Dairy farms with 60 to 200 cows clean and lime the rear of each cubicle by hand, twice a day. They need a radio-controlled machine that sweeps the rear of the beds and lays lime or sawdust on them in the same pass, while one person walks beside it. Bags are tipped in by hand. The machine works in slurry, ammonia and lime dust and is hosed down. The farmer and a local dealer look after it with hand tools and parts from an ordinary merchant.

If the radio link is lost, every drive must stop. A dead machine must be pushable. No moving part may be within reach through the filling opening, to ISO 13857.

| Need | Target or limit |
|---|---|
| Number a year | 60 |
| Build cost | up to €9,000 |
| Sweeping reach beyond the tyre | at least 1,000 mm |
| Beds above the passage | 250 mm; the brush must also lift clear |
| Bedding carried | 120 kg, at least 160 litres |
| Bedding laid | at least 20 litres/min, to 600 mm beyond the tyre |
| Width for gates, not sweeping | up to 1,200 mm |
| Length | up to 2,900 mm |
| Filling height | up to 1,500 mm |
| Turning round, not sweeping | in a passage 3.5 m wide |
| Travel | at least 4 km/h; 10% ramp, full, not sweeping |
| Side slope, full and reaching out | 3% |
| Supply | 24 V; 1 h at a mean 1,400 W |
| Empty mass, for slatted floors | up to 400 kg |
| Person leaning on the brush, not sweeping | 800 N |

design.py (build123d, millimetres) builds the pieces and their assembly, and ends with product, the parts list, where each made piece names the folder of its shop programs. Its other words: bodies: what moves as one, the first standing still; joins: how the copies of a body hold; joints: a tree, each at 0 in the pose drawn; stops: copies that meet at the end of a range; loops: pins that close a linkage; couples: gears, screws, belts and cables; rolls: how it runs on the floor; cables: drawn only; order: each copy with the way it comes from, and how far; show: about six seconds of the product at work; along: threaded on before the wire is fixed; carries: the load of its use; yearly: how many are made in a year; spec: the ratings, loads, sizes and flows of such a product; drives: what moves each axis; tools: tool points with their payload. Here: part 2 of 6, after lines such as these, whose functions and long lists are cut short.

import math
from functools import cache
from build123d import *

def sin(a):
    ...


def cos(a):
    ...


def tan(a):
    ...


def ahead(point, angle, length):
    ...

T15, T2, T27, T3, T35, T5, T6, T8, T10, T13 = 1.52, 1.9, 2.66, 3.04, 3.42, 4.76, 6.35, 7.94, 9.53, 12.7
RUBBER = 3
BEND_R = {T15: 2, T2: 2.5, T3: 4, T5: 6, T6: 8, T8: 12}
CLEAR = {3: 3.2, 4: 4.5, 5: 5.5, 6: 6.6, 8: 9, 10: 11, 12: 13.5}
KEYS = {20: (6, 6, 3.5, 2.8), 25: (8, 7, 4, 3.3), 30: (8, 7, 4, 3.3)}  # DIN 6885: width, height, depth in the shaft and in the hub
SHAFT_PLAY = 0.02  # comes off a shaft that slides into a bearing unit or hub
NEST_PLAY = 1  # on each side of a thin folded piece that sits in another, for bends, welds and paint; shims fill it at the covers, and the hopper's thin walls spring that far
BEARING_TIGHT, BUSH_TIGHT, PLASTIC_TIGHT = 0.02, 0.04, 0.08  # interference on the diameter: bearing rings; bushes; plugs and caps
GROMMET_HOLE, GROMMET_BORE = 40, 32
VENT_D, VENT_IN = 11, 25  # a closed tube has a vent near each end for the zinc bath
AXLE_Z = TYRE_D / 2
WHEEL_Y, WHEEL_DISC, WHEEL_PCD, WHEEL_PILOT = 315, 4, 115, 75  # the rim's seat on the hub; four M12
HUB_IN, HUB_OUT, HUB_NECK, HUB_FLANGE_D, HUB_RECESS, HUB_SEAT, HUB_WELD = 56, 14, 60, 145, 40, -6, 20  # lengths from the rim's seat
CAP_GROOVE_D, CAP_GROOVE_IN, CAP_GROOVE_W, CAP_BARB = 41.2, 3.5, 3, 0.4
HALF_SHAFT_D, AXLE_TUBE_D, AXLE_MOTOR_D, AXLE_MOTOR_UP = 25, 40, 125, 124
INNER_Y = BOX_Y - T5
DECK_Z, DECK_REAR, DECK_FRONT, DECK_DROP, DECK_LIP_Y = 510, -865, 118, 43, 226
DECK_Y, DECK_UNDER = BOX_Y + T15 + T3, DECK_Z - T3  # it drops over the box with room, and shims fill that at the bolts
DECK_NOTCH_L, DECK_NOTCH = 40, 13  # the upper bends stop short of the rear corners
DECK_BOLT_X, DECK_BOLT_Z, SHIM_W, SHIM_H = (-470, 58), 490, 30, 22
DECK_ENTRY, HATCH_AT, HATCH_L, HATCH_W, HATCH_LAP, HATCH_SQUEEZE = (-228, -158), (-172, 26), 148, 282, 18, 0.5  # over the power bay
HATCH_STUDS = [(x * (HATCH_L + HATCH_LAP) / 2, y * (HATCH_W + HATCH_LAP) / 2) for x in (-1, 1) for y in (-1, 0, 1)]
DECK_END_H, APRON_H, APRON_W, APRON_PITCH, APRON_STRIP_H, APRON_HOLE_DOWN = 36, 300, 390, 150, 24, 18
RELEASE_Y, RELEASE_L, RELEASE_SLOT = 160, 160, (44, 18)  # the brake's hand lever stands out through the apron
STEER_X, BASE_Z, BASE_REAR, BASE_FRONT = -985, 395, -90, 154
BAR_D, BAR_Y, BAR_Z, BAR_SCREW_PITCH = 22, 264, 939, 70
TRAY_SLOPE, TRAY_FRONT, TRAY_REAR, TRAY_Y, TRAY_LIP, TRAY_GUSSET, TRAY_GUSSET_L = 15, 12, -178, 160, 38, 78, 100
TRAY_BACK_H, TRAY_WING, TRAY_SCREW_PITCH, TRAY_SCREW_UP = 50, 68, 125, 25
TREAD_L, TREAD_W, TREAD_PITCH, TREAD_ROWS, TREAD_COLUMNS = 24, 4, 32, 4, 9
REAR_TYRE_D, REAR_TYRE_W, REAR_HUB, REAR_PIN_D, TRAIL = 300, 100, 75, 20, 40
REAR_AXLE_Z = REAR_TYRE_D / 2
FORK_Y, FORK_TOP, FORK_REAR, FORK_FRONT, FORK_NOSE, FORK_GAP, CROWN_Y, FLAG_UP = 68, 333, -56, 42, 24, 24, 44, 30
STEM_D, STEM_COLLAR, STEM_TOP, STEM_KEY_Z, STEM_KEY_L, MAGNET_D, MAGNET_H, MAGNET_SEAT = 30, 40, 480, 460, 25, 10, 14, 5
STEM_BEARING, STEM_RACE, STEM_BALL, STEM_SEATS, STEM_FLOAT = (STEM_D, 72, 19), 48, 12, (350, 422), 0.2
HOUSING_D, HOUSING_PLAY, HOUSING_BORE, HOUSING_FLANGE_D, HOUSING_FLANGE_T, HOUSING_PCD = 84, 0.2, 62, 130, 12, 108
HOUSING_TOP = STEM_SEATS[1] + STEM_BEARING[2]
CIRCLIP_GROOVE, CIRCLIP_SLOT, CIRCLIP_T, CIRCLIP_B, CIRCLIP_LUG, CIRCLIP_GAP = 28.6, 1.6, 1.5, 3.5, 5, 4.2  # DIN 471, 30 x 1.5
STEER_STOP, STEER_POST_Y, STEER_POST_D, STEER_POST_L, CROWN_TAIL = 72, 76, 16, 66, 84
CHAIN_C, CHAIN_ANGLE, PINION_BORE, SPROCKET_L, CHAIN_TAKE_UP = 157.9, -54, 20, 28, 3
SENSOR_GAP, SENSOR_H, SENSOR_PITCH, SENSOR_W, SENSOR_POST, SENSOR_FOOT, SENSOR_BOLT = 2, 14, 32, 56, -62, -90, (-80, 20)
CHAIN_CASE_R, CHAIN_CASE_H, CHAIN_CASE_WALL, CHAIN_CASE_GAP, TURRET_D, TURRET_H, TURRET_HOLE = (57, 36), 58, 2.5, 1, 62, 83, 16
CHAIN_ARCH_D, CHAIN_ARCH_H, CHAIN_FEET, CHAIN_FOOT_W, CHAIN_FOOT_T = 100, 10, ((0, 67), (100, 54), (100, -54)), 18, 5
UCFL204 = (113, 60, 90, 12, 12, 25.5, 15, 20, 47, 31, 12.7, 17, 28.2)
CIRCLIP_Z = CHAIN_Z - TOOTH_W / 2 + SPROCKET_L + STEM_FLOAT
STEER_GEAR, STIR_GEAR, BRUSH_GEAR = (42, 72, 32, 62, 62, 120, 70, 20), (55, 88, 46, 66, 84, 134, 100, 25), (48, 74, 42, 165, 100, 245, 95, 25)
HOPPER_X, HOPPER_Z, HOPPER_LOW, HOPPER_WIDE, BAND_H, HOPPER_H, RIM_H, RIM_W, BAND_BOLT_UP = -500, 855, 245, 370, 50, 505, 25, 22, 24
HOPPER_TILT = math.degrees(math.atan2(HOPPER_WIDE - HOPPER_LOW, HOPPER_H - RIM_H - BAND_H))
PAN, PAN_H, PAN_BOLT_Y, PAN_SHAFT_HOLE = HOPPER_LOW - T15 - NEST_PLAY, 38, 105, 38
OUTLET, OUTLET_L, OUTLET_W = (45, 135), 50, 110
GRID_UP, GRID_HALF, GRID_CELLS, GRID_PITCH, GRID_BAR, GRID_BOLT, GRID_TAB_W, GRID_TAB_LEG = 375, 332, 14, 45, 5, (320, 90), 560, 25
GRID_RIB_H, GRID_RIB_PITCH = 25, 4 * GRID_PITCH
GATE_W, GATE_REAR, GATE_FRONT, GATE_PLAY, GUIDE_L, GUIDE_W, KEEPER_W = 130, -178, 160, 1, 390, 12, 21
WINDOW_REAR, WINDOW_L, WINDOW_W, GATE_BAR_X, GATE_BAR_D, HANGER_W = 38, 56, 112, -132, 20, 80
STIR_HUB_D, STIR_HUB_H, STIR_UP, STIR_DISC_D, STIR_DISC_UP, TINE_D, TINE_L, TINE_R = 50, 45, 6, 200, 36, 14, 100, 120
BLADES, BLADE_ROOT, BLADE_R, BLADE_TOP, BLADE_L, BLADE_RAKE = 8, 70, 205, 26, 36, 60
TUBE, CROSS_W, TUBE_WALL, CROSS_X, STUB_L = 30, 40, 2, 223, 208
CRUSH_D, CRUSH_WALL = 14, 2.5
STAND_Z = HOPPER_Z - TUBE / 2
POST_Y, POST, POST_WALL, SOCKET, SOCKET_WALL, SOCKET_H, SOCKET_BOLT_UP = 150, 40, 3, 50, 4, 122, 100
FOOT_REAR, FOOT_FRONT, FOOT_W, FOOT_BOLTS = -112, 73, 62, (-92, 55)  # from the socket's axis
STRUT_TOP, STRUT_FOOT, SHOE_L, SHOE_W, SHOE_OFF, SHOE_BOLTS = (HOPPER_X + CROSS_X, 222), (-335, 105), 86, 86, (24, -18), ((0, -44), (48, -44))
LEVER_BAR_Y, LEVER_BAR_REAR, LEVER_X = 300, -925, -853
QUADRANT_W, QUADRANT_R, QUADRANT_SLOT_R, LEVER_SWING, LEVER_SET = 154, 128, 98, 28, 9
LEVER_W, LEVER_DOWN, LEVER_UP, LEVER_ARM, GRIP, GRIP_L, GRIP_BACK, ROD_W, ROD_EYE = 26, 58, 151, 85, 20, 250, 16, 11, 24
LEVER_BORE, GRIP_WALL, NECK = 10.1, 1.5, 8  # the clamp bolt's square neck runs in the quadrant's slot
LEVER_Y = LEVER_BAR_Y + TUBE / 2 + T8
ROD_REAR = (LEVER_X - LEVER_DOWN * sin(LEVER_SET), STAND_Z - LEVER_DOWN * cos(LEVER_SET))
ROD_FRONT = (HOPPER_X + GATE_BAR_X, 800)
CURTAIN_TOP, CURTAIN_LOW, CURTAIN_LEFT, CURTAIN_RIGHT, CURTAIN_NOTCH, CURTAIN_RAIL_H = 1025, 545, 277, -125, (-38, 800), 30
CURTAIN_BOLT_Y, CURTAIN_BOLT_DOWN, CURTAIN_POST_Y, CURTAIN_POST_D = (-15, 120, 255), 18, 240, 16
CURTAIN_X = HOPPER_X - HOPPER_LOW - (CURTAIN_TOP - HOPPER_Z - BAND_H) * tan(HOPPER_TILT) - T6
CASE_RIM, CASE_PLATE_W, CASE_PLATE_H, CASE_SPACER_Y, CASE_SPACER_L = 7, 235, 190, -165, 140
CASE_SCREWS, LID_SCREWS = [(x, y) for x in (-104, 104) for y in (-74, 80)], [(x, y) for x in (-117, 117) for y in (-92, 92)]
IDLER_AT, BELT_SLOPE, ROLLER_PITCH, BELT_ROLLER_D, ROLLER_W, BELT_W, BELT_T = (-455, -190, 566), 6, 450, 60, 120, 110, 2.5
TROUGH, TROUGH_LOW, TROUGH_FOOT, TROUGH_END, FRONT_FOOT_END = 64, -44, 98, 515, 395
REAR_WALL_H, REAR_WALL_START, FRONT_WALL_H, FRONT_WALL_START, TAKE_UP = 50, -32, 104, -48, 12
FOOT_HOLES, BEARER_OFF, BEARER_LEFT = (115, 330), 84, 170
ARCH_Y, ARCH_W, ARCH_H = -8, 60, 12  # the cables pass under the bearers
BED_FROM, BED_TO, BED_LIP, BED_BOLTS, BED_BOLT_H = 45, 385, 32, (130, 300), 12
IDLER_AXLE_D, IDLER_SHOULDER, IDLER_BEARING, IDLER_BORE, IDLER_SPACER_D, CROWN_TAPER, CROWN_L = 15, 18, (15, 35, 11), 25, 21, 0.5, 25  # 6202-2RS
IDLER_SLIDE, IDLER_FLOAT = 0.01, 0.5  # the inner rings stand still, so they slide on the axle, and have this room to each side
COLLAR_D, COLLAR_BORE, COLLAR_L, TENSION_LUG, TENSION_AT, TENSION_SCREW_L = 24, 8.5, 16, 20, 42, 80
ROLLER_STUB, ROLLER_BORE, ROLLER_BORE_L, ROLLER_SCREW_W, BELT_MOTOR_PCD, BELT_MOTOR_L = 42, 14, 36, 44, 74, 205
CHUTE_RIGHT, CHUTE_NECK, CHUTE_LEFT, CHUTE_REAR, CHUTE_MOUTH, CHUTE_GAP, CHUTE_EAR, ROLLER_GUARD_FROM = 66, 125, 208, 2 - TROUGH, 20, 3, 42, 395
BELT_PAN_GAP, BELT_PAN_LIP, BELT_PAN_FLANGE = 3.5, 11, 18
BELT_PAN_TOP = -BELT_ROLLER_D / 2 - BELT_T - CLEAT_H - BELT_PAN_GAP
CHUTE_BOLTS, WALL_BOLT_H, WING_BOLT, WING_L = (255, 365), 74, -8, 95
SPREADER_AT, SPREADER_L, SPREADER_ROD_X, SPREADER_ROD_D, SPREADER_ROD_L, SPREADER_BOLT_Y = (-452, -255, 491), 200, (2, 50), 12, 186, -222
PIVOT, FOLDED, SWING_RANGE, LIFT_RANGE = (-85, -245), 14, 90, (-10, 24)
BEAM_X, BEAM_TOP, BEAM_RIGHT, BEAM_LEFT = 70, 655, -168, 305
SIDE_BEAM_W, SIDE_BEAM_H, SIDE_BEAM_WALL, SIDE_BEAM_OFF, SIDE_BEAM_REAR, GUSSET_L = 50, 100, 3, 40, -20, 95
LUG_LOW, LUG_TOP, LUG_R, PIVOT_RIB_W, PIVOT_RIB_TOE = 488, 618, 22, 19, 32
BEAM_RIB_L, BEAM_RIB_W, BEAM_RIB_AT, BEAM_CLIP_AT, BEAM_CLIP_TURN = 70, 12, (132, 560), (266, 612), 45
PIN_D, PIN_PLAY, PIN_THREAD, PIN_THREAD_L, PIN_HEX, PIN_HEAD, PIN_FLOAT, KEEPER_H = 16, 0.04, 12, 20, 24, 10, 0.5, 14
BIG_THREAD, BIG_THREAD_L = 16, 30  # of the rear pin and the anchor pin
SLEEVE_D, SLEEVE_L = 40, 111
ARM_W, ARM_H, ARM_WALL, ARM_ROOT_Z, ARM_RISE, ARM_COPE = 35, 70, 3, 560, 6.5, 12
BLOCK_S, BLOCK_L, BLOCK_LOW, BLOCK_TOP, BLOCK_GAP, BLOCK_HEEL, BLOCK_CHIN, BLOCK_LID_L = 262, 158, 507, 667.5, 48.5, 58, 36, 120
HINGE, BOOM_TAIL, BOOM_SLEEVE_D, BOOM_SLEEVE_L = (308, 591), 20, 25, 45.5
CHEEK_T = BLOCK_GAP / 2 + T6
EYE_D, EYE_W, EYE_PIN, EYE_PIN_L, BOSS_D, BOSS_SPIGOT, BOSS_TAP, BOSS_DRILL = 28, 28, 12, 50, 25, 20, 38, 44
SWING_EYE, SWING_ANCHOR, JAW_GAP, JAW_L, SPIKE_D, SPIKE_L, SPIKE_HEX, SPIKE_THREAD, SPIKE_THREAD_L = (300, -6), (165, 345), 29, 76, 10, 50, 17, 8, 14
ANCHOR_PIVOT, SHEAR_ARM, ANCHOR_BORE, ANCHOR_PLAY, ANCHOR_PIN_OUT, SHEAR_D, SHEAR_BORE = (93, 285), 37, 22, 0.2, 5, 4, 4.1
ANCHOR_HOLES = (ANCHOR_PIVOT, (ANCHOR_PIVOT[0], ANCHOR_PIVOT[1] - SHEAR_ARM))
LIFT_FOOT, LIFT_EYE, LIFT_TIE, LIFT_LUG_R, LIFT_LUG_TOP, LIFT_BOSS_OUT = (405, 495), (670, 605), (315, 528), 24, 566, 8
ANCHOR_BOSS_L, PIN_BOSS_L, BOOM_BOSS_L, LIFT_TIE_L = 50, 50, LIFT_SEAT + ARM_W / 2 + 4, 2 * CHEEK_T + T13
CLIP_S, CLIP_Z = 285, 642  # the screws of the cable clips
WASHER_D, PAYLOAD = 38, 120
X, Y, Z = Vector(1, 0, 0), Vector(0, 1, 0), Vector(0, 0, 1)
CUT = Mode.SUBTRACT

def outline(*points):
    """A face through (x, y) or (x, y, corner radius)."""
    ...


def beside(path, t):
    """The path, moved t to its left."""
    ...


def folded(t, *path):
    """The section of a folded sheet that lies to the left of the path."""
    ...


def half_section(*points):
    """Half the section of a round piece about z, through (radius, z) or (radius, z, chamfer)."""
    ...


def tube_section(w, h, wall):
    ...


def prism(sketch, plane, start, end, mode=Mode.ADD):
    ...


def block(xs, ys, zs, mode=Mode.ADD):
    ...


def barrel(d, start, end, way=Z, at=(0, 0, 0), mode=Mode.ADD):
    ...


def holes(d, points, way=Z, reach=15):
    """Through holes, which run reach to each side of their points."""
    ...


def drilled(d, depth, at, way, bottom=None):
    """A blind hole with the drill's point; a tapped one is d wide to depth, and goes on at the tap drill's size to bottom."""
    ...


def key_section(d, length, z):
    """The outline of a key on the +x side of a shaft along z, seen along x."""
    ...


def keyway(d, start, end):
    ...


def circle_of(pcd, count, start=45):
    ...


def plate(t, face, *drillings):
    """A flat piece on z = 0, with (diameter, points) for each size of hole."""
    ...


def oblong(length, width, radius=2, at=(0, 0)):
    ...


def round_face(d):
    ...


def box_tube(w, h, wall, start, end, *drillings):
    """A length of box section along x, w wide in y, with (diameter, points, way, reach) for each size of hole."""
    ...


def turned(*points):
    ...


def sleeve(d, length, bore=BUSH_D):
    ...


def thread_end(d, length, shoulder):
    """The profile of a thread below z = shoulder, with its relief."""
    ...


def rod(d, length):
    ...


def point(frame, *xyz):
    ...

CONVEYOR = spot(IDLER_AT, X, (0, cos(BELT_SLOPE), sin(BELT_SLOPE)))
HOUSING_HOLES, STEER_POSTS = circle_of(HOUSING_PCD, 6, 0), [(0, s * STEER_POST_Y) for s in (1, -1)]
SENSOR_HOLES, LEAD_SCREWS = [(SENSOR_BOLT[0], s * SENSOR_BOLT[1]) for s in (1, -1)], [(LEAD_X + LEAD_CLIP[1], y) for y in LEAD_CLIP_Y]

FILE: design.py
def make_tray():
    """Its top on z = 0, the bar's screws on x = 0."""
    zone = BEND_R[T3] + T3
    flat = TRAY_Y - zone - T3
    with BuildPart() as part:
        prism(folded(T3, (TRAY_REAR, TRAY_LIP), (TRAY_REAR, -T3), (TRAY_FRONT, -T3)), Plane.XZ, -flat, flat)
        prism(folded(T3, (TRAY_Y, -zone - 2), (TRAY_Y, 0), (-TRAY_Y, 0), (-TRAY_Y, -zone - 2)), Plane.YZ, -TRAY_GUSSET_L, TRAY_FRONT - 1)
        for start in (-TRAY_Y, TRAY_Y - T3):
            prism(outline((TRAY_FRONT - 1, -zone), (TRAY_FRONT - 1, -zone - 4), (-2, -TRAY_GUSSET, 3), (-TRAY_GUSSET_L, -zone - 9), (-TRAY_GUSSET_L, -zone)), Plane.XZ, start, start + T3)
        with BuildSketch():
            for row in range(TREAD_ROWS):
                for column in range(TREAD_COLUMNS):
                    with Locations((-(row + 1) * TREAD_PITCH - 2, (column - (TREAD_COLUMNS - 1) / 2) * TREAD_PITCH)):
                        SlotOverall(TREAD_L, TREAD_W, rotation=45 if (row + column) % 2 else -45)
        extrude(amount=-T3, mode=CUT)
        holes(CLEAR[6], [(0, k * BAR_SCREW_PITCH, 0) for k in (-1, 0, 1)])
        holes(CLEAR[5], [(TRAY_REAR, k * TRAY_SCREW_PITCH, TRAY_SCREW_UP) for k in (-1, 0, 1)], X)
    return part.part


def make_tray_back():
    with BuildPart() as part:
        prism(folded(T3, (TRAY_WING, TRAY_Y + T3 + 1), (0, TRAY_Y + T3 + 1), (0, -TRAY_Y - T3 - 1), (TRAY_WING, -TRAY_Y - T3 - 1)), Plane.XY, -T3, TRAY_BACK_H - T3)
        holes(CLEAR[5], [(0, k * TRAY_SCREW_PITCH, TRAY_SCREW_UP) for k in (-1, 0, 1)], X)
    return part.part


# ---------------------------------------------------------------- steering and wheels
def fork_leg(s):
    """From the steering axis at the legs' top; s is 1 on the left."""
    zone, drop = BEND_R[T8] + T8 + 6, REAR_AXLE_Z - FORK_TOP
    with BuildPart() as part:
        prism(folded(T8, *((s * FORK_Y, -zone), (s * FORK_Y, 0), (s * FORK_GAP, 0))[::s]), Plane.YZ, FORK_REAR, FORK_FRONT)
        with BuildSketch(Plane.XZ.offset(-s * (FORK_Y - T8 / 2) - T8 / 2)):
            add(outline((FORK_REAR, -zone), (-TRAIL - FORK_NOSE, drop - FORK_NOSE, FORK_NOSE - 4), (FORK_NOSE - TRAIL - 6, drop - FORK_NOSE, FORK_NOSE - 4), (FORK_FRONT - 14, -95, 150), (FORK_FRONT, -zone)))
            with Locations((-TRAIL, drop)):
                Circle(REAR_PIN_D / 2 + 0.15, mode=CUT)
            if s < 0:
                with Locations((-TRAIL, drop + FLAG_UP)):
                    Circle(4, mode=CUT)
        extrude(amount=T8)
    return part.part


def make_left_fork_leg():
    return fork_leg(1)


def make_right_fork_leg():
    return fork_leg(-1)


def make_fork_crown():
    rear, front, tail = FORK_REAR + 6, FORK_FRONT - 6, STEER_POST_Y * cos(STEER_STOP) - STEER_POST_D / 2
    half = [(rear, CROWN_Y, 5), (front, CROWN_Y, 5), (front, tail, 8), (CROWN_TAIL, tail, 4)]  # the tail
    return plate(T10, outline(*half, *[(x, -y, r) for x, y, r in half[::-1]]), (STEM_D + 0.3, [(0, 0)]))


def make_steering_stop():
    return rod(STEER_POST_D, STEER_POST_L)


def make_stem_bearing_housing():
    """From the face of its flange, which lies under the base; above that it is a pilot in the base's hole."""
    r, seat, bore, flange = (HOUSING_D - HOUSING_PLAY) / 2, (STEM_BEARING[1] - BEARING_TIGHT) / 2, HOUSING_BORE / 2, HOUSING_FLANGE_D / 2
    low, top, wide = STEM_SEATS[0] - BASE_Z, HOUSING_TOP - BASE_Z, STEM_BEARING[2]
    outside = [(r, low, 1), (r, -HOUSING_FLANGE_T), (flange, -HOUSING_FLANGE_T, 0.5), (flange, 0, 0.5), (r, 0), (r, top, 1)]
    inside = [(seat, top, 1), (seat, top - wide), (bore, top - wide), (bore, low + wide), (seat, low + wide), (seat, low, 1)]
    with BuildPart() as part:
        revolve(half_section(*outside, *inside), Axis.Z)
        holes(CLEAR[8], HOUSING_HOLES)
    return part.part


def make_stem_spacer():
    """Between the upper bearing's inner ring and the chain wheel."""
    return plate(T5, round_face(STEM_COLLAR), (STEM_D + 0.4, [(0, 0)]))


def make_steering_stem():
    r, collar, top, groove = (STEM_D - SHAFT_PLAY) / 2, STEM_SEATS[0] - FORK_TOP, STEM_TOP - FORK_TOP, CIRCLIP_Z - FORK_TOP
    slot = [(r, groove), (CIRCLIP_GROOVE / 2, groove), (CIRCLIP_GROOVE / 2, groove + CIRCLIP_SLOT), (r, groove + CIRCLIP_SLOT)]
    with BuildPart() as part:
        revolve(half_section((0, -4), (r, -4, 1), (r, T10), (STEM_COLLAR / 2, T10), (STEM_COLLAR / 2, collar, 0.5), (r, collar), *slot, (r, top, 1), (0, top)), Axis.Z)
        barrel(MAGNET_D + 0.1, top - MAGNET_SEAT, top, mode=CUT)
        prism(key_section(STEM_D, STEM_KEY_L, STEM_KEY_Z - FORK_TOP), Plane.YZ, STEM_D / 2 - KEYS[STEM_D][2], STEM_D, CUT)
    return part.part


def make_chain_case():
    """From the steering axis on the base, the pinion on +x. It keeps leads and fingers off the whole drive; only the magnet looks out of its turret."""
    def around(less):
        big, small = (r - less for r in CHAIN_CASE_R)
        touch = math.degrees(math.acos((big - small) / CHAIN_C))
        with BuildSketch() as face:
            Circle(big)
            with Locations((CHAIN_C, 0)):
                Circle(small)
            add(outline(*[ahead((x, 0), s * touch, r) for x, s, r in ((0, -1, big), (CHAIN_C, -1, small), (CHAIN_C, 1, small), (0, 1, big))]))
        return face.sketch

    wall = CHAIN_CASE_WALL
    with BuildPart() as part:
        prism(around(0), Plane.XY, CHAIN_CASE_GAP, CHAIN_CASE_H)
        fillet(part.edges().group_by(Axis.Z)[-1], wall)
        barrel(TURRET_D, CHAIN_CASE_H, TURRET_H)
        fillet(part.edges().group_by(Axis.Z)[-1], wall)
        for x, y in CHAIN_FEET:
            prism(oblong(CHAIN_FOOT_W, 22, 3, (x, y - math.copysign(3, y))), Plane.XY, 0, CHAIN_FOOT_T)
        prism(around(wall), Plane.XY, 0, CHAIN_CASE_H - wall, CUT)
        barrel(TURRET_D - 2 * wall, 0, TURRET_H - wall, mode=CUT)
        barrel(CHAIN_ARCH_D, 0, CHAIN_ARCH_H, at=(CHAIN_C, 0, 0), mode=CUT)
        holes(TURRET_HOLE, [(0, 0, TURRET_H)])
        holes(CLEAR[5], CHAIN_FEET)
    return part.part


REAR_PIN_END = FORK_Y - 3  # its shoulder and the thread's relief stay inside the left leg
REAR_PIN_L = REAR_PIN_END + FORK_Y + T5 + 2


def make_rear_pin():
    """From its shoulder. Its nut clamps legs, spacers and the bearings' inner rings into one frame, so both legs carry a side force."""
    r = REAR_PIN_D / 2 - 0.025
    return turned(*thread_end(BIG_THREAD, BIG_THREAD_L, 0), (r, 0, 0.5), (r, REAR_PIN_L, 0.5), (0, REAR_PIN_L))


def make_pin_flag():
    return plate(T5, outline((-19, -18, 16), (19, -18, 16), (11, FLAG_UP + 12, 10), (-11, FLAG_UP + 12, 10)), (REAR_PIN_D + 0.2, [(0, 0)]), (CLEAR[8], [(0, FLAG_UP)]))


SPACER_D, SPACER_BORE, SPACER_L = 28, REAR_PIN_D + 0.5, FORK_Y - T8 - REAR_HUB / 2


def make_wheel_spacer():
    return sleeve(SPACER_D, SPACER_L, SPACER_BORE)


SENSOR_Z = STEM_TOP - MAGNET_SEAT + MAGNET_H + SENSOR_GAP + SENSOR_H


def make_sensor_bracket():
    """Its wide holes let the sensor be centred over the magnet."""
    top = SENSOR_Z - BASE_Z - T8
    with BuildPart() as part:
        prism(folded(T3, (SENSOR_FOOT, 0), (SENSOR_POST, 0), (SENSOR_POST, top), (SENSOR_PITCH / 2, top)), Plane.XZ, -SENSOR_W / 2, SENSOR_W / 2)
        holes(CLEAR[8], SENSOR_HOLES)
        holes(CLEAR[4], [(0, s * SENSOR_PITCH / 2, top) for s in (1, -1)])
        holes(8, [(0, 0, top)])  # for the sensor's lead
    return part.part


def make_hub():
    """From the rim's seat, z outward."""
    bore, pilot = HALF_SHAFT_D / 2, WHEEL_PILOT / 2 - 0.1
    with BuildPart() as part:
        revolve(half_section((bore, -HUB_IN, 1), (HUB_NECK / 2, -HUB_IN, 1), (HUB_NECK / 2, -HUB_WELD), (pilot, -HUB_WELD), (pilot, HUB_OUT, 1.5), (HUB_RECESS / 2, HUB_OUT, 0.5), (HUB_RECESS / 2, HUB_SEAT), (bore, HUB_SEAT)), Axis.Z)
        keyway(HALF_SHAFT_D, -HUB_IN, HUB_SEAT)
        barrel(CAP_GROOVE_D, HUB_OUT - CAP_GROOVE_IN - CAP_GROOVE_W, HUB_OUT - CAP_GROOVE_IN, mode=CUT)  # for the cap's barb
    return part.part


def make_hub_flange():
    return plate(T13, round_face(HUB_FLANGE_D), (WHEEL_PILOT, [(0, 0)]), (12, circle_of(WHEEL_PCD, 4, 0)))


def make_end_washer():
    return plate(T3, round_face(WASHER_D), (CLEAR[8], [(0, 0)]))


# ---------------------------------------------------------------- deck and arm frame
REAR_FEET = [(HOPPER_X - CROSS_X + x, s * POST_Y) for x in FOOT_BOLTS for s in (1, -1)]
FRONT_FEET = [(STRUT_FOOT[0] + x, s * (STRUT_FOOT[1] + y)) for x, y in SHOE_BOLTS for s in (1, -1)]


def make_deck():
    half = ((DECK_LIP_Y, T3 - DECK_DROP), (DECK_Y, T3 - DECK_DROP), (DECK_Y, 0))
    with BuildPart() as part:
        prism(folded(T3, *half, *[(-y, z) for y, z in half[::-1]]), Plane.YZ, DECK_REAR, DECK_FRONT)
        holes(CLEAR[8], [(x, s * DECK_Y, DECK_BOLT_Z - DECK_Z) for x in DECK_BOLT_X for s in (1, -1)], Y, 5)
        for s in (1, -1):
            block((DECK_REAR, DECK_REAR + DECK_NOTCH_L), (s * (DECK_Y - DECK_NOTCH), s * DECK_Y), (-DECK_NOTCH, 0), CUT)
        holes(CLEAR[8], REAR_FEET + FRONT_FEET)
        holes(GROMMET_HOLE, [DECK_ENTRY])
        prism(oblong(HATCH_L, HATCH_W, 6, HATCH_AT), Plane.XY, -T3, 0, CUT)
    return part.part


def make_deck_shim():
    return plate(T15, oblong(SHIM_W, SHIM_H), (CLEAR[8], [(0, 0)]))


def hatch_face():
    return oblong(HATCH_L + 2 * HATCH_LAP, HATCH_W + 2 * HATCH_LAP, 8)


def make_deck_hatch():
    return plate(T3, hatch_face(), (CLEAR[6], HATCH_STUDS))


def make_hatch_gasket():
    return plate(RUBBER, hatch_face() - oblong(HATCH_L, HATCH_W, 6), (8, HATCH_STUDS))


APRON_HOLES = [(k * APRON_PITCH, -APRON_HOLE_DOWN) for k in (-1, 0, 1)]


def make_deck_end():
    return plate(T6, oblong(2 * INNER_Y, DECK_END_H, at=(0, -DECK_END_H / 2)), (6, APRON_HOLES))


def make_apron():
    slot = oblong(*RELEASE_SLOT, 6, (RELEASE_Y, AXLE_Z + AXLE_MOTOR_UP - DECK_UNDER))
    return plate(RUBBER, oblong(APRON_W, APRON_H, 5, (0, -APRON_H / 2)) - slot, (CLEAR[6], APRON_HOLES))


def make_apron_strip():
    return plate(T3, oblong(2 * APRON_PITCH + 60, APRON_STRIP_H, at=(0, -APRON_HOLE_DOWN)), (CLEAR[6], APRON_HOLES))


def make_cross_beam():
    flange, high = DECK_FRONT - BEAM_X, BEAM_TOP - DECK_Z
    with BuildPart() as part:
        prism(folded(T5, (flange, high), (0, high), (0, 0), (flange, 0)), Plane.XZ, -BEAM_LEFT, -BEAM_RIGHT)
        pivot, shear = [(x - BEAM_X, y) for x, y in ANCHOR_HOLES]
        holes(ANCHOR_BORE, [(*pivot, 0), (*pivot, high)])
        holes(SHEAR_BORE, [(*shear, high)])
        holes(5, [(0, BEAM_CLIP_AT[0], BEAM_CLIP_AT[1] - DECK_Z)], X)
    return part.part


def make_beam_rib():
    return plate(T5, oblong(BEAM_RIB_W, BEAM_RIB_L))


SIDE_BEAM_T = SIDE_BEAM_OFF + SIDE_BEAM_W / 2
SIDE_BEAM_END = (BEAM_X - PIVOT[0] + SIDE_BEAM_T * sin(FOLDED)) / cos(FOLDED)


def make_side_beam():
    with BuildPart() as part:
        prism(tube_section(SIDE_BEAM_W, SIDE_BEAM_H, SIDE_BEAM_WALL), Plane.YZ, SIDE_BEAM_REAR, SIDE_BEAM_END + SIDE_BEAM_W)
        split(bisect_by=Plane((SIDE_BEAM_END, 0, 0), z_dir=(cos(FOLDED), -sin(FOLDED), 0)), keep=Keep.BOTTOM)
    return part.part


def make_beam_cap():
    return plate(T5, oblong(SIDE_BEAM_W, SIDE_BEAM_H, 2 * SIDE_BEAM_WALL))


def make_beam_gusset():
    return plate(T6, outline((0, 0), (0, BEAM_TOP - DECK_Z - SIDE_BEAM_H - 12), (-8, BEAM_TOP - DECK_Z - SIDE_BEAM_H - 12), (-GUSSET_L, 6), (-GUSSET_L, 0)))


def make_pivot_bracket():
    """From the swing axis under the lower lug; the web lies toward +y."""
    high = LUG_TOP - LUG_LOW
    with BuildPart() as part:
        prism(folded(T8, (-LUG_R, 0), (SIDE_BEAM_OFF, 0), (SIDE_BEAM_OFF, high), (-LUG_R, high)), Plane.YZ, -LUG_R, LUG_R)
        fillet(part.edges().filter_by(Axis.Z).group_by(Axis.Y)[0], LUG_R - 2)
        holes(PIN_D, [(0, 0, 0), (0, 0, high)])
    return part.part


def make_pivot_rib():
    """One on each edge of the bracket's web, which they make a channel; its toe carries the lower lug."""
    back, high = SIDE_BEAM_OFF - 1, LUG_TOP - LUG_LOW
    return plate(T6, outline((back, 0, BEND_R[T8] + T8), (back, high, BEND_R[T8] + T8), (back - PIVOT_RIB_W - 2, high, 1), (back - PIVOT_RIB_W, PIVOT_RIB_TOE, 10), (0, T8, 1), (0, 0, 1)))


def make_anchor_plate():
    """From the actuator's rear pin."""
    pivot, shear = [(x - SWING_ANCHOR[0], y - SWING_ANCHOR[1]) for x, y in ANCHOR_HOLES]
    rear, front, end = pivot[0] - 22, pivot[0] + 22, shear[1] - 16
    face = outline((rear, end, 6), (front, end, 6), (front + 10, pivot[1] - 20, 40), (26, -16, 20), (26, 26, 22), (-22, 26, 22), (rear, pivot[1] + 22, 22))
    return plate(T10, face, (BOSS_D, [(0, 0)]), (ANCHOR_BORE, [pivot]), (SHEAR_BORE, [shear]))


ANCHOR_PIN_L = PIN_FLOAT + BEAM_TOP - DECK_Z + T10 + ANCHOR_PIN_OUT


def make_anchor_pin():
    """From its shoulder, which keeps nut and washer clear of the beam's lower flange."""
    r = (ANCHOR_BORE - ANCHOR_PLAY) / 2
    return turned(*thread_end(BIG_THREAD, BIG_THREAD_L, 0), (r, 0, 0.5), (r, ANCHOR_PIN_L, 0.5), (0, ANCHOR_PIN_L))


def eye_boss(length):
    """From the face that an actuator's eye runs on. The shoulder of its 12 mm screw sits in the spigot, which takes the bending off the M10 thread."""
    with BuildPart() as part:
        revolve(half_section((0, -length), (BOSS_D / 2, -length, 1), (BOSS_D / 2, 0, 0.5), (0, 0)), Axis.Z)
        drilled(10, BOSS_TAP, (0, 0, 0), -Z, BOSS_DRILL)
        barrel(EYE_PIN, -BOSS_SPIGOT, 0, mode=CUT)
    return part.part


def make_anchor_boss():
    return eye_boss(ANCHOR_BOSS_L)


def make_pin_boss():
    return eye_boss(PIN_BOSS_L)


# ---------------------------------------------------------------- stand, hopper and gate
POST_L = HOPPER_Z - TUBE - DECK_Z - T13
CROSS_END = LEVER_BAR_Y - TUBE / 2
PAN_HOLES = [(0, s * PAN_BOLT_Y) for s in (1, -1)]


def vents(h, *places):
    """Through the lower wall of a tube along x."""
    return (VENT_D, [(x, 0, -h / 2) for x in places], Z, 5)


def make_stand_foot():
    face = oblong(FOOT_FRONT - FOOT_REAR, FOOT_W, 8, ((FOOT_FRONT + FOOT_REAR) / 2, 0))
    return plate(T13, face, (CLEAR[8], [(x, 0) for x in FOOT_BOLTS]), (14, [(0, 0)]))


def make_stand_socket():
    return box_tube(SOCKET, SOCKET, SOCKET_WALL, 0, SOCKET_H, (CLEAR[10], [(SOCKET_BOLT_UP, 0, 0)], Z, SOCKET))


def make_stand_post():
    return box_tube(POST, POST, POST_WALL, 0, POST_L, (CLEAR[10], [(SOCKET_BOLT_UP, 0, 0)], Z, POST), vents(POST, POST_L - VENT_IN))


def make_rear_cross_tube():
    return box_tube(CROSS_W, TUBE, TUBE_WALL, -HOPPER_LOW, CROSS_END, (CRUSH_D, [(y, 0, 0) for _, y in PAN_HOLES], Z, TUBE), vents(TUBE, CROSS_END - VENT_IN))


def make_front_cross_tube():
    end = HOPPER_LOW - TUBE
    return box_tube(CROSS_W, TUBE, TUBE_WALL, -end, end, (CRUSH_D, [(y, 0, 0) for _, y in PAN_HOLES], Z, TUBE), vents(TUBE, VENT_IN - end, end - VENT_IN))


def make_crush_sleeve():
    return plate(TUBE, round_face(CRUSH_D), (CRUSH_D - 2 * CRUSH_WALL, [(0, 0)]))


def make_side_stub():
    return box_tube(TUBE, TUBE, TUBE_WALL, -STUB_L, 0)


STRUT_RUN = Vector(STRUT_TOP[0] - STRUT_FOOT[0], STRUT_TOP[1] - STRUT_FOOT[1], HOPPER_Z - TUBE - DECK_Z - T6)


def strut_frame(s):
    along = Vector(STRUT_RUN.X, s * STRUT_RUN.Y, STRUT_RUN.Z).normalized()
    return Plane((STRUT_FOOT[0], s * STRUT_FOOT[1], DECK_Z + T6), x_dir=along, z_dir=along.cross(Y))


def strut(s):
    """Along x; both ends are cut level."""
    level = strut_frame(s).to_local_coords(strut_frame(s).origin + Z)
    with BuildPart() as part:
        prism(tube_section(TUBE, TUBE, TUBE_WALL), Plane.YZ, -TUBE, STRUT_RUN.length + TUBE)
        split(bisect_by=Plane((0, 0, 0), z_dir=level), keep=Keep.TOP)
        split(bisect_by=Plane((STRUT_RUN.length, 0, 0), z_dir=level), keep=Keep.BOTTOM)
        holes(*vents(TUBE, STRUT_RUN.length - VENT_IN))
    return part.part


def make_left_strut():
    return strut(1)


def make_right_strut():
    return strut(-1)


def make_strut_shoe():
    return plate(T6, oblong(SHOE_L, SHOE_W, 6, SHOE_OFF), (CLEAR[8], SHOE_BOLTS), (12, [(0, 0)]))


def make_lever_bar():
    return box_tube(TUBE, TUBE, TUBE_WALL, LEVER_BAR_REAR - LEVER_X, HOPPER_X - CROSS_X + CROSS_W / 2 - LEVER_X, (CLEAR[10], [(0, TUBE / 2, 0)], Y, 5))

def make_case_spacer():
    return box_tube(CROSS_W, TUBE, TUBE_WALL, -CASE_SPACER_L / 2, CASE_SPACER_L / 2)


def make_case_plate():
    return plate(T3, oblong(CASE_PLATE_W, CASE_PLATE_H, 6, (0, 3)), (CLEAR[5], CASE_SCREWS))


CURTAIN_POST_L = HOPPER_X - CROSS_X - CROSS_W / 2 - CURTAIN_X


def make_curtain_post():
    with BuildPart() as part:
        revolve(half_section((0, 0), (CURTAIN_POST_D / 2, 0, 0.5), (CURTAIN_POST_D / 2, CURTAIN_POST_L, 0.5), (0, CURTAIN_POST_L)), Axis.Z)
        drilled(6, 12, (0, 0, CURTAIN_POST_L), -Z, 16)
    return part.part


def make_quadrant():
    end = LEVER_SWING + math.degrees(math.atan(NECK / (2 * QUADRANT_SLOT_R - NECK)))  # the neck meets the slot's end
    with BuildSketch() as slot:
        Circle(QUADRANT_SLOT_R + CLEAR[8] / 2)
        Circle(QUADRANT_SLOT_R - CLEAR[8] / 2, mode=CUT)
        add(outline((0, 0), *[ahead((0, 0), 90 + s * end, 2 * QUADRANT_R) for s in (1, -1)]), mode=Mode.INTERSECT)
    with BuildPart() as part:
        with BuildSketch():
            Circle(QUADRANT_R)
            with Locations((0, QUADRANT_R - TUBE / 2)):
                Rectangle(QUADRANT_W, 2 * QUADRANT_R, mode=Mode.INTERSECT)
            add(slot.sketch, mode=CUT)
            Circle(4, mode=CUT)
        extrude(amount=T8)
    return part.part


def arc_slot(radius, middle, half_angle, width):
    with BuildSketch() as slot:
        with BuildLine(mode=Mode.PRIVATE) as line:
            CenterArc((0, 0), radius, middle - half_angle, 2 * half_angle)
        SlotArc(line.edge(), width)
    return slot.sketch


def make_gate_lever():
    half, top = LEVER_W / 2, LEVER_UP + GRIP / 2
    face = outline((-half, -LEVER_DOWN - half, 12), (half, -LEVER_DOWN - half, 12), (half, top, 4), (-LEVER_ARM, top, 4), (-LEVER_ARM, top - GRIP, 4), (-half, top - GRIP, 6))
    return plate(T10, face, (LEVER_BORE, [(0, 0)]), (8, [(0, -LEVER_DOWN)]), (CLEAR[8], [(0, QUADRANT_SLOT_R)]))


def make_lever_grip():
    return box_tube(GRIP, GRIP, GRIP_WALL, -GRIP_L, 0)


ROD_L = math.dist(ROD_REAR, ROD_FRONT)


def make_gate_rod():
    with BuildPart() as part:
        with BuildSketch():
            with Locations((ROD_L / 2, 0)):
                Rectangle(ROD_L, ROD_W)
            with Locations((0, 0), (ROD_L, 0)):
                Circle(ROD_EYE / 2)
                Circle(LEVER_BORE / 2, mode=CUT)
        extrude(amount=T10)
    return part.part


GATE_BAR_END, GATE_BAR_DOWN = LEVER_Y - 10, HOPPER_Z - ROD_FRONT[1]
GATE_BAR_L = GATE_BAR_END - OUTLET[1] + HANGER_W / 2


def make_gate():
    """Its window uncovers the outlet. It is guided over its whole length, since the rod pushes it from one side."""
    with BuildPart() as part:
        with BuildSketch():
            add(oblong(GATE_FRONT - GATE_REAR, GATE_W, 3, ((GATE_FRONT + GATE_REAR) / 2, 0)))
            add(oblong(WINDOW_L, WINDOW_W, 4, (WINDOW_REAR + WINDOW_L / 2, 0)), mode=CUT)
        extrude(amount=T27)
    return part.part


def make_gate_hanger():
    low = T35 - GATE_BAR_DOWN - GATE_BAR_D / 2
    return plate(T8, outline((-HANGER_W / 2, 0), (HANGER_W / 2, 0), (HANGER_W / 2, low, 5), (-HANGER_W / 2, low, 5)))


def make_gate_bar():
    """From the face that the rod's eye runs on."""
    with BuildPart() as part:
        revolve(half_section((0, -GATE_BAR_L), (GATE_BAR_D / 2, -GATE_BAR_L, 1), (GATE_BAR_D / 2, 0, 0.5), (0, 0)), Axis.Z)
        drilled(8, 15, (0, 0, 0), -Z, 20)
    return part.part


def make_gate_guide():
    return plate(T35, oblong(GUIDE_L, GUIDE_W))


def make_gate_keeper():
    return plate(T3, oblong(GUIDE_L, KEEPER_W))


def make_hopper_wall():
    """One of four: the wall on the +x side, from the middle of the hopper's floor. The walls meet with their inner edges."""
    r, turn = BEND_R[T15], HOPPER_TILT
    path = ((HOPPER_LOW, 0), (HOPPER_LOW, BAND_H), (HOPPER_WIDE, HOPPER_H - RIM_H), (HOPPER_WIDE, HOPPER_H), (HOPPER_WIDE - RIM_W, HOPPER_H))
    inner = beside(path, T15)
    low, wide = inner[0][0], inner[3][0]
    start, end = ahead(inner[1], 90 - turn, (r + T15) * tan(turn / 2)), ahead(inner[2], 90 - turn, -r * tan(turn / 2))
    slope = Plane((start[0], 0, start[1]), x_dir=Y, z_dir=(cos(turn), 0, -sin(turn)))
    long, rim = math.dist(start, end), wide - r
    with BuildPart() as part:
        prism(folded(T15, *path), Plane.XZ, -wide, wide)
        for s in (1, -1):
            prism(outline((s * low, -2 * BAND_H), (s * low, 0), (s * wide, long), (s * (wide + 9), long), (s * (wide + 9), -2 * BAND_H)), slope, -9, 25, CUT)
            prism(outline((rim, s * (wide + 9)), (rim, s * (rim - 0.3)), (rim - 2 * RIM_W, s * (rim - 0.3 - 2 * RIM_W)), (rim - 2 * RIM_W, s * (wide + 9))), Plane.XY, HOPPER_H - 2 * T15, HOPPER_H, CUT)
            block((rim, HOPPER_WIDE), (s * (rim - 0.3), s * (wide + 9)), (HOPPER_H - T15 - r, HOPPER_H), CUT)
        holes(CLEAR[6], [(HOPPER_LOW, 0, BAND_BOLT_UP)], X)
    return part.part


def make_hopper_floor():
    half = PAN - BEND_R[T3] - T3 - 0.5
    section = folded(T3, (-PAN, PAN_H), (-PAN, 0), (PAN, 0), (PAN, PAN_H))
    with BuildPart() as part:
        for plane, way in ((Plane.XZ, X), (Plane.YZ, Y)):
            prism(section, plane, -half, half)
            holes(CLEAR[6], [way * s * PAN + Z * BAND_BOLT_UP for s in (1, -1)], way)
        prism(oblong(OUTLET_L, OUTLET_W, 4, OUTLET), Plane.XY, 0, T3, CUT)
        holes(PAN_SHAFT_HOLE, [(0, 0)])
        holes(CLEAR[8], circle_of(STIR_GEAR[6], 4) + [(s * CROSS_X, y) for s in (1, -1) for _, y in PAN_HOLES])
    return part.part


GRID_WALL = HOPPER_LOW + (GRID_UP - BAND_H) * tan(HOPPER_TILT) - T15 / cos(HOPPER_TILT)


def make_grid_tab():
    """A ledge along the wall, under the grid; its leg lies on the slope."""
    with BuildPart() as part:
        prism(folded(T15, ahead((0, 0), 90 - HOPPER_TILT, -GRID_TAB_LEG), (0, 0), (GRID_BOLT[0] - GRID_WALL - 14, 0)), Plane.XZ, -GRID_TAB_W / 2, GRID_TAB_W / 2)
        holes(CLEAR[6], [(GRID_BOLT[0] - GRID_WALL, GRID_BOLT[1], 0)], Z, 5)
    return part.part


def make_grid_rib():
    """On edge on the grid, from ledge to ledge: a man who leans on it bends it 1.5 mm."""
    end = GRID_HALF - 2
    return plate(T3, outline((-end, 0), (end, 0), (end, GRID_RIB_H, 12), (-end, GRID_RIB_H, 12)))


def make_guard_grid():
    """ISO 13857: openings of 40, 200 above the tines."""
    with BuildPart() as part:
        with BuildSketch():
            RectangleRounded(2 * GRID_HALF, 2 * GRID_HALF, 8)
            with GridLocations(GRID_PITCH, GRID_PITCH, GRID_CELLS, GRID_CELLS):
                Rectangle(GRID_PITCH - GRID_BAR, GRID_PITCH - GRID_BAR, mode=CUT)
            with PolarLocations(0, 4), Locations(GRID_BOLT):
                Circle(CLEAR[6] / 2, mode=CUT)
        extrude(amount=T35)
    return part.part


CURTAIN_HOLES = [(y, -CURTAIN_BOLT_DOWN) for y in CURTAIN_BOLT_Y]


def make_curtain_rail():
    return plate(T6, oblong(CURTAIN_BOLT_Y[-1] - CURTAIN_BOLT_Y[0] + 30, CURTAIN_RAIL_H, at=(CURTAIN_BOLT_Y[1], -CURTAIN_RAIL_H / 2)), (6, CURTAIN_HOLES))


def make_curtain():
    (y, z), low = (CURTAIN_NOTCH[0], CURTAIN_NOTCH[1] - CURTAIN_TOP), CURTAIN_LOW - CURTAIN_TOP
    face = outline((CURTAIN_LEFT, 0, 3), (y, 0, 3), (y, z, 10), (CURTAIN_RIGHT, z, 3), (CURTAIN_RIGHT, low, 3), (CURTAIN_LEFT, low, 3))
    return plate(RUBBER, face, (CLEAR[6], CURTAIN_HOLES + [(CURTAIN_POST_Y, STAND_Z - CURTAIN_TOP)]))


def make_stirrer_hub():
    bore = STIR_GEAR[7] / 2
    with BuildPart() as part:
        revolve(half_section((bore, 0, 0.5), (STIR_HUB_D / 2, 0, 0.5), (STIR_HUB_D / 2, STIR_HUB_H, 2), (bore, STIR_HUB_H, 0.5)), Axis.Z)
        keyway(STIR_GEAR[7], 0, STIR_HUB_H)
    return part.part


def make_stirrer_disc():
    return plate(T6, round_face(STIR_DISC_D), (STIR_HUB_D + 0.3, [(0, 0)]))


def make_stirrer_blade():
    """Along x, from its top; it moves toward +y, and its leg trails, so it presses the bedding down."""
    with BuildPart() as part:
        prism(folded(T5, (BLADE_TOP, 0), (0, 0), ahead((0, 0), BLADE_RAKE, -BLADE_L)), Plane.YZ, BLADE_ROOT, BLADE_R)
    return part.part


def make_stirrer_tine():
    return rod(TINE_D, TINE_L)


# ---------------------------------------------------------------- conveyor
def trough_wall(s, foot_end, face):
    """A side of the conveyor with its foot; s is 1 for the front one."""
    zone, start = TROUGH_LOW + BEND_R[T3] + T3 + 4, REAR_WALL_START
    section = folded(T3, *((s * TROUGH, zone), (s * TROUGH, TROUGH_LOW), (s * TROUGH_FOOT, TROUGH_LOW))[::s])
    prism(section, Plane((0, 0, 0), x_dir=Z, z_dir=-X), -foot_end, -start)
    prism(outline((start, zone), (TROUGH_END, zone), *face), Plane.XY, min(s * TROUGH, s * (TROUGH + T3)), max(s * TROUGH, s * (TROUGH + T3)))
    with BuildSketch() as slot:
        SlotCenterToCenter(2 * TAKE_UP, CLEAR[8])
    prism(slot.sketch, Plane.XY, -TROUGH_FOOT, TROUGH_FOOT, CUT)
    holes(CLEAR[8], [(a, TROUGH_LOW, s * BEARER_OFF) for a in FOOT_HOLES], Y)


def make_conveyor_rear_wall():
    with BuildPart() as part:
        trough_wall(-1, TROUGH_END, [(TROUGH_END, REAR_WALL_H, 6), (12, REAR_WALL_H, 60), (REAR_WALL_START, REAR_WALL_H - 18, 3)])
        holes(UCFL204[7] + 15, [(ROLLER_PITCH, 0, -TROUGH)])
        holes(CLEAR[10], [(ROLLER_PITCH + x, y, -TROUGH) for x, y in circle_of(UCFL204[2], 2, 0)])
    return part.part


def make_conveyor_front_wall():
    with BuildPart() as part:
        trough_wall(1, FRONT_FOOT_END, [(TROUGH_END, FRONT_WALL_H, 6), (FRONT_WALL_START, FRONT_WALL_H, 3), (FRONT_WALL_START, TROUGH_LOW + 30, 3)])
        skirt = FRONT_FOOT_END + T3  # beyond its foot the wall runs on down to the pan
        prism(outline((skirt, 0), (skirt, TROUGH_LOW, 2), (TROUGH_END, TROUGH_LOW, 2), (TROUGH_END, 0)), Plane.XY, TROUGH, TROUGH + T3)
        holes(ROLLER_BORE + 16, [(ROLLER_PITCH, 0, TROUGH)])
        holes(CLEAR[6], [(ROLLER_PITCH + x, y, TROUGH) for x, y in circle_of(BELT_MOTOR_PCD, 4)] + [(a, BED_BOLT_H, TROUGH) for a in BED_BOLTS])
        holes(CLEAR[8], [(a, WALL_BOLT_H, TROUGH) for a in (*CHUTE_BOLTS, WING_BOLT)])
    return part.part


def make_belt_bed():
    top = BELT_ROLLER_D / 2
    with BuildPart() as part:
        prism(folded(T3, (TROUGH, top - BED_LIP), (TROUGH, top), (-TROUGH, top)), Plane((0, 0, 0), x_dir=Z, z_dir=-X), -BED_TO, -BED_FROM)
        holes(CLEAR[6], [(a, BED_BOLT_H, TROUGH) for a in BED_BOLTS])
    return part.part


def make_tension_lug():
    return plate(T13, oblong(TENSION_LUG, TENSION_LUG, 1), (8, [(0, 0)]))


def make_tension_collar():
    return turned((COLLAR_BORE / 2, 0), (COLLAR_D / 2, 0, 0.5), (COLLAR_D / 2, COLLAR_L, 0.5), (COLLAR_BORE / 2, COLLAR_L))


def crowned():
    r, w = BELT_ROLLER_D / 2, ROLLER_W / 2
    return [(r - CROWN_TAPER, -w, 0.5), (r, CROWN_L - w), (r, w - CROWN_L), (r - CROWN_TAPER, w, 0.5)]


def make_idler_roller():
    d, width, w = IDLER_BEARING[1] - BEARING_TIGHT, IDLER_BEARING[2], ROLLER_W / 2
    return turned(*crowned(), (d / 2, w, 0.5), (d / 2, w - width), (IDLER_BORE / 2, w - width), (IDLER_BORE / 2, width - w), (d / 2, width - w), (d / 2, -w, 0.5))


def make_idler_axle():
    seat, r = ROLLER_W / 2 - IDLER_BEARING[2] - IDLER_FLOAT, (IDLER_AXLE_D - IDLER_SLIDE) / 2
    with BuildPart() as part:
        revolve(half_section((0, -TROUGH), (r, -TROUGH, 0.5), (r, -seat), (IDLER_SHOULDER / 2, -seat), (IDLER_SHOULDER / 2, seat), (r, seat), (r, TROUGH, 0.5), (0, TROUGH)), Axis.Z)
        for s in (1, -1):
            drilled(8, 15, (0, 0, s * TROUGH), -Z * s, 20)
    return part.part


def make_idler_spacer():
    """It keeps a bearing on its seat."""
    return plate(T35, round_face(IDLER_SPACER_D), (IDLER_AXLE_D + 0.4, [(0, 0)]))


def make_drive_roller():
    w, r = ROLLER_W / 2, (UCFL204[7] - SHAFT_PLAY) / 2
    with BuildPart() as part:
        revolve(half_section((0, -w - ROLLER_STUB), (r, -w - ROLLER_STUB, 1), (r, -w), *crowned(), (0, w)), Axis.Z)
        drilled(ROLLER_BORE - 0.5, ROLLER_BORE_L + 1, (0, 0, w), -Z)
        barrel(ROLLER_BORE, w - ROLLER_BORE_L, w, mode=CUT)
        barrel(8, 0, BELT_ROLLER_D, X, (0, 0, ROLLER_SCREW_W), CUT)
    return part.part


def belt_line(h, y):
    """The height at y of a line that runs h above the rollers' axes."""
    return IDLER_AT[2] + (y - IDLER_AT[1]) * tan(BELT_SLOPE) + h / cos(BELT_SLOPE)


CHUTE_TOP, CHUTE_LOW = HOPPER_Z - T35 - T3 - CHUTE_GAP, BELT_ROLLER_D / 2 + BELT_T + CHUTE_MOUTH
CHUTE_SLOPE = ((CHUTE_RIGHT, CHUTE_TOP), (CHUTE_NECK, belt_line(CHUTE_LOW, CHUTE_NECK)))


def make_chute():
    """A funnel, from the belt's middle: its front and left walls. It is set close under the gate on two slots."""
    zone = CHUTE_LEFT - BEND_R[T3] - T3 - 4
    level, bolts = belt_line(CHUTE_LOW, zone), [point(CONVEYOR, a, WALL_BOLT_H, 0) for a in CHUTE_BOLTS]
    with BuildPart() as part:
        prism(folded(T3, (TROUGH, zone), (TROUGH, CHUTE_LEFT), (CHUTE_REAR, CHUTE_LEFT)), Plane.XY, level, CHUTE_TOP)
        prism(outline(*CHUTE_SLOPE, (zone, level), (zone, CHUTE_TOP)), Plane.YZ, TROUGH - T3, TROUGH)
        ear = ((CHUTE_NECK, CHUTE_LOW), (CHUTE_NECK, FRONT_WALL_H - 8), (CHUTE_EAR, FRONT_WALL_H - 8, 5), (CHUTE_EAR, CHUTE_LOW, 5))
        prism(outline(*[(y, belt_line(h, y), *radius) for y, h, *radius in ear]), Plane.YZ, TROUGH - T3, TROUGH)
        with BuildSketch(Plane.YZ.offset(TROUGH)):
            with Locations(*[(at.Y, at.Z) for at in bolts]):
                SlotCenterToCenter(2 * CHUTE_GAP, CLEAR[8], rotation=90)
        extrude(amount=-T3, mode=CUT)
    return part.part


def make_chute_wall():
    """The funnel's rear wall and its sloping right side, under which the bedding leaves."""
    top, low = (Vector(0, *at) for at in CHUTE_SLOPE)
    slope, zone, long, left = Plane(low, X, top - low), BEND_R[T3] + T3 + 4, (top - low).length - 4, CHUTE_LEFT - T3
    foot, head = (tuple(slope.from_local_coords((0, zone, z)))[1:] for z in (0, long))
    with BuildPart() as part:
        prism(folded(T3, (CHUTE_REAR, zone), (CHUTE_REAR, 0), (TROUGH - T3, 0)), slope, 0, long)
        prism(outline(foot, head, (left, head[1]), (left, belt_line(CHUTE_LOW, left))), Plane.YZ, CHUTE_REAR, CHUTE_REAR + T3)
    return part.part


def make_roller_guard():
    """It closes the trough from the chute round the drive roller, down to the pan."""
    with BuildPart() as part:
        prism(folded(T3, (TROUGH_END, TROUGH_LOW), (TROUGH_END, REAR_WALL_H), (ROLLER_GUARD_FROM, REAR_WALL_H)), Plane.XY, -TROUGH, TROUGH - NEST_PLAY)
    return part.part


def make_belt_pan():
    """From under the idler to the roller guard; its flange is welded to the rear wall."""
    low, zone, end, front = BELT_PAN_TOP - T2, BEND_R[T2] + T2, TROUGH_END - T3, TROUGH - NEST_PLAY
    with BuildPart() as part:
        prism(folded(T2, (-TROUGH, low + BELT_PAN_FLANGE), (-TROUGH, low), (front, low)), Plane((0, 0, 0), x_dir=Z, z_dir=-X), -end, -2 * zone)
        prism(folded(T2, (2 * zone, BELT_PAN_TOP), (0, BELT_PAN_TOP), (0, BELT_PAN_TOP - BELT_PAN_LIP)), Plane.XY, zone + 1 - TROUGH, front)
    return part.part


def make_deflector():
    return plate(T3, outline((20, -40, 4), (20, 26, 4), (-40, 26, 4), (-WING_L, 22, 4), (-52, -40, 4)), (CLEAR[8], [(0, 0)]))


def make_conveyor_bearer():
    """A wedge across the deck, x to the left and y up. Its right end reaches down the deck's side and carries the spreader."""
    right, low = SPREADER_AT[1] + TUBE / 2, SPREADER_AT[2] - TUBE / 2
    top = [(y, belt_line(TROUGH_LOW, y), 2) for y in (BEARER_LEFT, right)]
    with BuildPart() as part:
        with BuildSketch():
            add(outline((right, low, 2), (-DECK_Y, low, 2), (-DECK_Y, DECK_Z), (BEARER_LEFT, DECK_Z), *top))
            add(oblong(ARCH_W, 2 * ARCH_H, 5, (ARCH_Y, DECK_Z)), mode=CUT)
        extrude(amount=T13)
        holes(CLEAR[8], [(SPREADER_BOLT_Y, SPREADER_AT[2], 0)])
        holes(8, [(at.Y, at.Z, T13 / 2) for at in (point(CONVEYOR, a, TROUGH_LOW, 0) for a in FOOT_HOLES)], Vector(-sin(BELT_SLOPE), cos(BELT_SLOPE), 0), 60)
    return part.part


def make_spreader_tube():
    return box_tube(TUBE, TUBE, TUBE_WALL, -SPREADER_L / 2, SPREADER_L / 2, (SPREADER_ROD_D + 0.2, [(x, 0, TUBE / 2) for x in SPREADER_ROD_X], Z, 5))


def make_spreader_rod():
    return rod(SPREADER_ROD_D, SPREADER_ROD_L)


def make_spreader_lug():
    """From the tube's inner face."""
    return plate(T6, oblong(TUBE, TUBE - 4, 1, (TUBE / 2, 0)), (8, [(SPREADER_BOLT_Y - SPREADER_AT[1] - TUBE / 2, 0)]))


# ---------------------------------------------------------------- brush arm and head
def make_swing_sleeve():
    return sleeve(SLEEVE_D, SLEEVE_L)


def make_boom_sleeve():
    return sleeve(BOOM_SLEEVE_D, BOOM_SLEEVE_L)


def hinge_pin(grip):
    """From under its hexagon head; nut and washer seat on its shoulder, clear of the lugs."""
    r = (PIN_D - PIN_PLAY) / 2
    with BuildPart() as part:
        revolve(half_section(*thread_end(PIN_THREAD, PIN_THREAD_L, -grip), (r, -grip, 0.5), (r, 0), (0, 0)), Axis.Z)
        with BuildSketch():
            RegularPolygon(PIN_HEX / 2, 6, major_radius=False)
        extrude(amount=PIN_HEAD)
    return part.part


def make_swing_pin():
    return hinge_pin(LUG_TOP - LUG_LOW + PIN_FLOAT)


def make_lift_pin():
    return hinge_pin(2 * CHEEK_T + PIN_FLOAT)


SPIKE_GRIP = PIN_FLOAT + T10 + JAW_GAP + T5


def make_actuator_pin():
    """From its shoulder, under the block's lid; the tall end is a grip."""
    r, top = EYE_PIN / 2 - 0.025, SPIKE_GRIP + PIN_HEAD
    with BuildPart() as part:
        revolve(half_section(*thread_end(SPIKE_THREAD, SPIKE_THREAD_L, 0), (r, 0, 0.3), (r, SPIKE_GRIP), (SPIKE_D / 2, SPIKE_GRIP), (SPIKE_D / 2, top + SPIKE_L, 1.5), (0, top + SPIKE_L)), Axis.Z)
        with BuildSketch(Plane.XY.offset(SPIKE_GRIP)):
            RegularPolygon(SPIKE_HEX / 2, 6, major_radius=False)
        extrude(amount=PIN_HEAD)
    return part.part


def make_inner_arm():
    """Along x from the swing axis; it rises by ARM_RISE, so its ends are upright."""
    forward, upright = Vector(cos(ARM_RISE), 0, -sin(ARM_RISE)), Vector(sin(ARM_RISE), 0, cos(ARM_RISE))
    with BuildPart() as part:
        prism(tube_section(ARM_W, ARM_H, ARM_WALL), Plane.YZ, 0, BLOCK_S + ARM_H)
        split(bisect_by=Plane(forward * ARM_COPE, z_dir=forward), keep=Keep.TOP)
        split(bisect_by=Plane(forward * BLOCK_S, z_dir=forward), keep=Keep.BOTTOM)
        holes(SLEEVE_D, [(0, 0, 0)], upright, ARM_H)
        holes(CLEAR[10], [(x, 0, -ARM_H / 2) for x in (50, BLOCK_S - 30)], Z, 5)  # drains
    return part.part


BLOCK_H = BLOCK_TOP - BLOCK_LOW


def make_block_back():
    return plate(T6, oblong(BLOCK_GAP, BLOCK_H, 1))


def make_block_cheek():
    """From the lift hinge."""
    rear, low, top = BLOCK_S - HINGE[0], BLOCK_LOW - HINGE[1], BLOCK_TOP - HINGE[1]
    face = outline((rear, low, 3), (rear + BLOCK_HEEL, low, 20), (rear + BLOCK_L, low + BLOCK_CHIN, 10), (rear + BLOCK_L, top, 10), (rear, top, 1))
    return plate(T6, face, (PIN_D, [(0, 0)]), (BOSS_D, [(LIFT_TIE[0] - HINGE[0], LIFT_TIE[1] - HINGE[1])]), (5, [(CLIP_S - HINGE[0], CLIP_Z - HINGE[1])]))


def make_lift_lug():
    """From the lift actuator's rear pin; it lies on the left cheek."""
    tie, rear, top, r = (LIFT_TIE[0] - LIFT_FOOT[0], LIFT_TIE[1] - LIFT_FOOT[1]), BLOCK_S + 4 - LIFT_FOOT[0], LIFT_LUG_TOP - LIFT_FOOT[1], LIFT_LUG_R
    face = outline((rear, top, 5), (rear, BLOCK_LOW - LIFT_FOOT[1], 10), (-r / 2, -r, r), (r, -r, r - 2), (r, 0), (r / 2, top, 5))
    return plate(T13, face, (BOSS_D, [(0, 0), tie]))


def make_lift_tie():
    """Through the lug and both cheeks, which so share the moment of the offset actuator."""
    return rod(BOSS_D, LIFT_TIE_L)


def make_pin_keeper():
    return plate(T6, oblong(PIN_HEX, KEEPER_H, at=(0, -(PIN_HEX + KEEPER_H) / 2 - 0.8)))


def make_block_lid():
    """From the actuator's pin."""
    return plate(T10, oblong(BLOCK_LID_L, 2 * CHEEK_T, 3, (BLOCK_S + BLOCK_LID_L / 2 - SWING_EYE[0], -SWING_EYE[1])), (EYE_PIN, [(0, 0)]))


def make_actuator_jaw():
    """From the actuator's pin on the block's lid."""
    wall, top, zone = -CHEEK_T - SWING_EYE[1], JAW_GAP + T5, JAW_GAP - BEND_R[T5] - 2
    with BuildPart() as part:
        prism(folded(T5, (20, top), (wall, top), (wall, zone)), Plane.YZ, -18, JAW_L - 18)
        prism(outline((BLOCK_S + 3 - SWING_EYE[0], 0), (JAW_L, 0), (JAW_L - 18, zone), (-18, zone)), Plane.XZ, -wall - T5, -wall)
        holes(EYE_PIN, [(0, 0, top)])
    return part.part
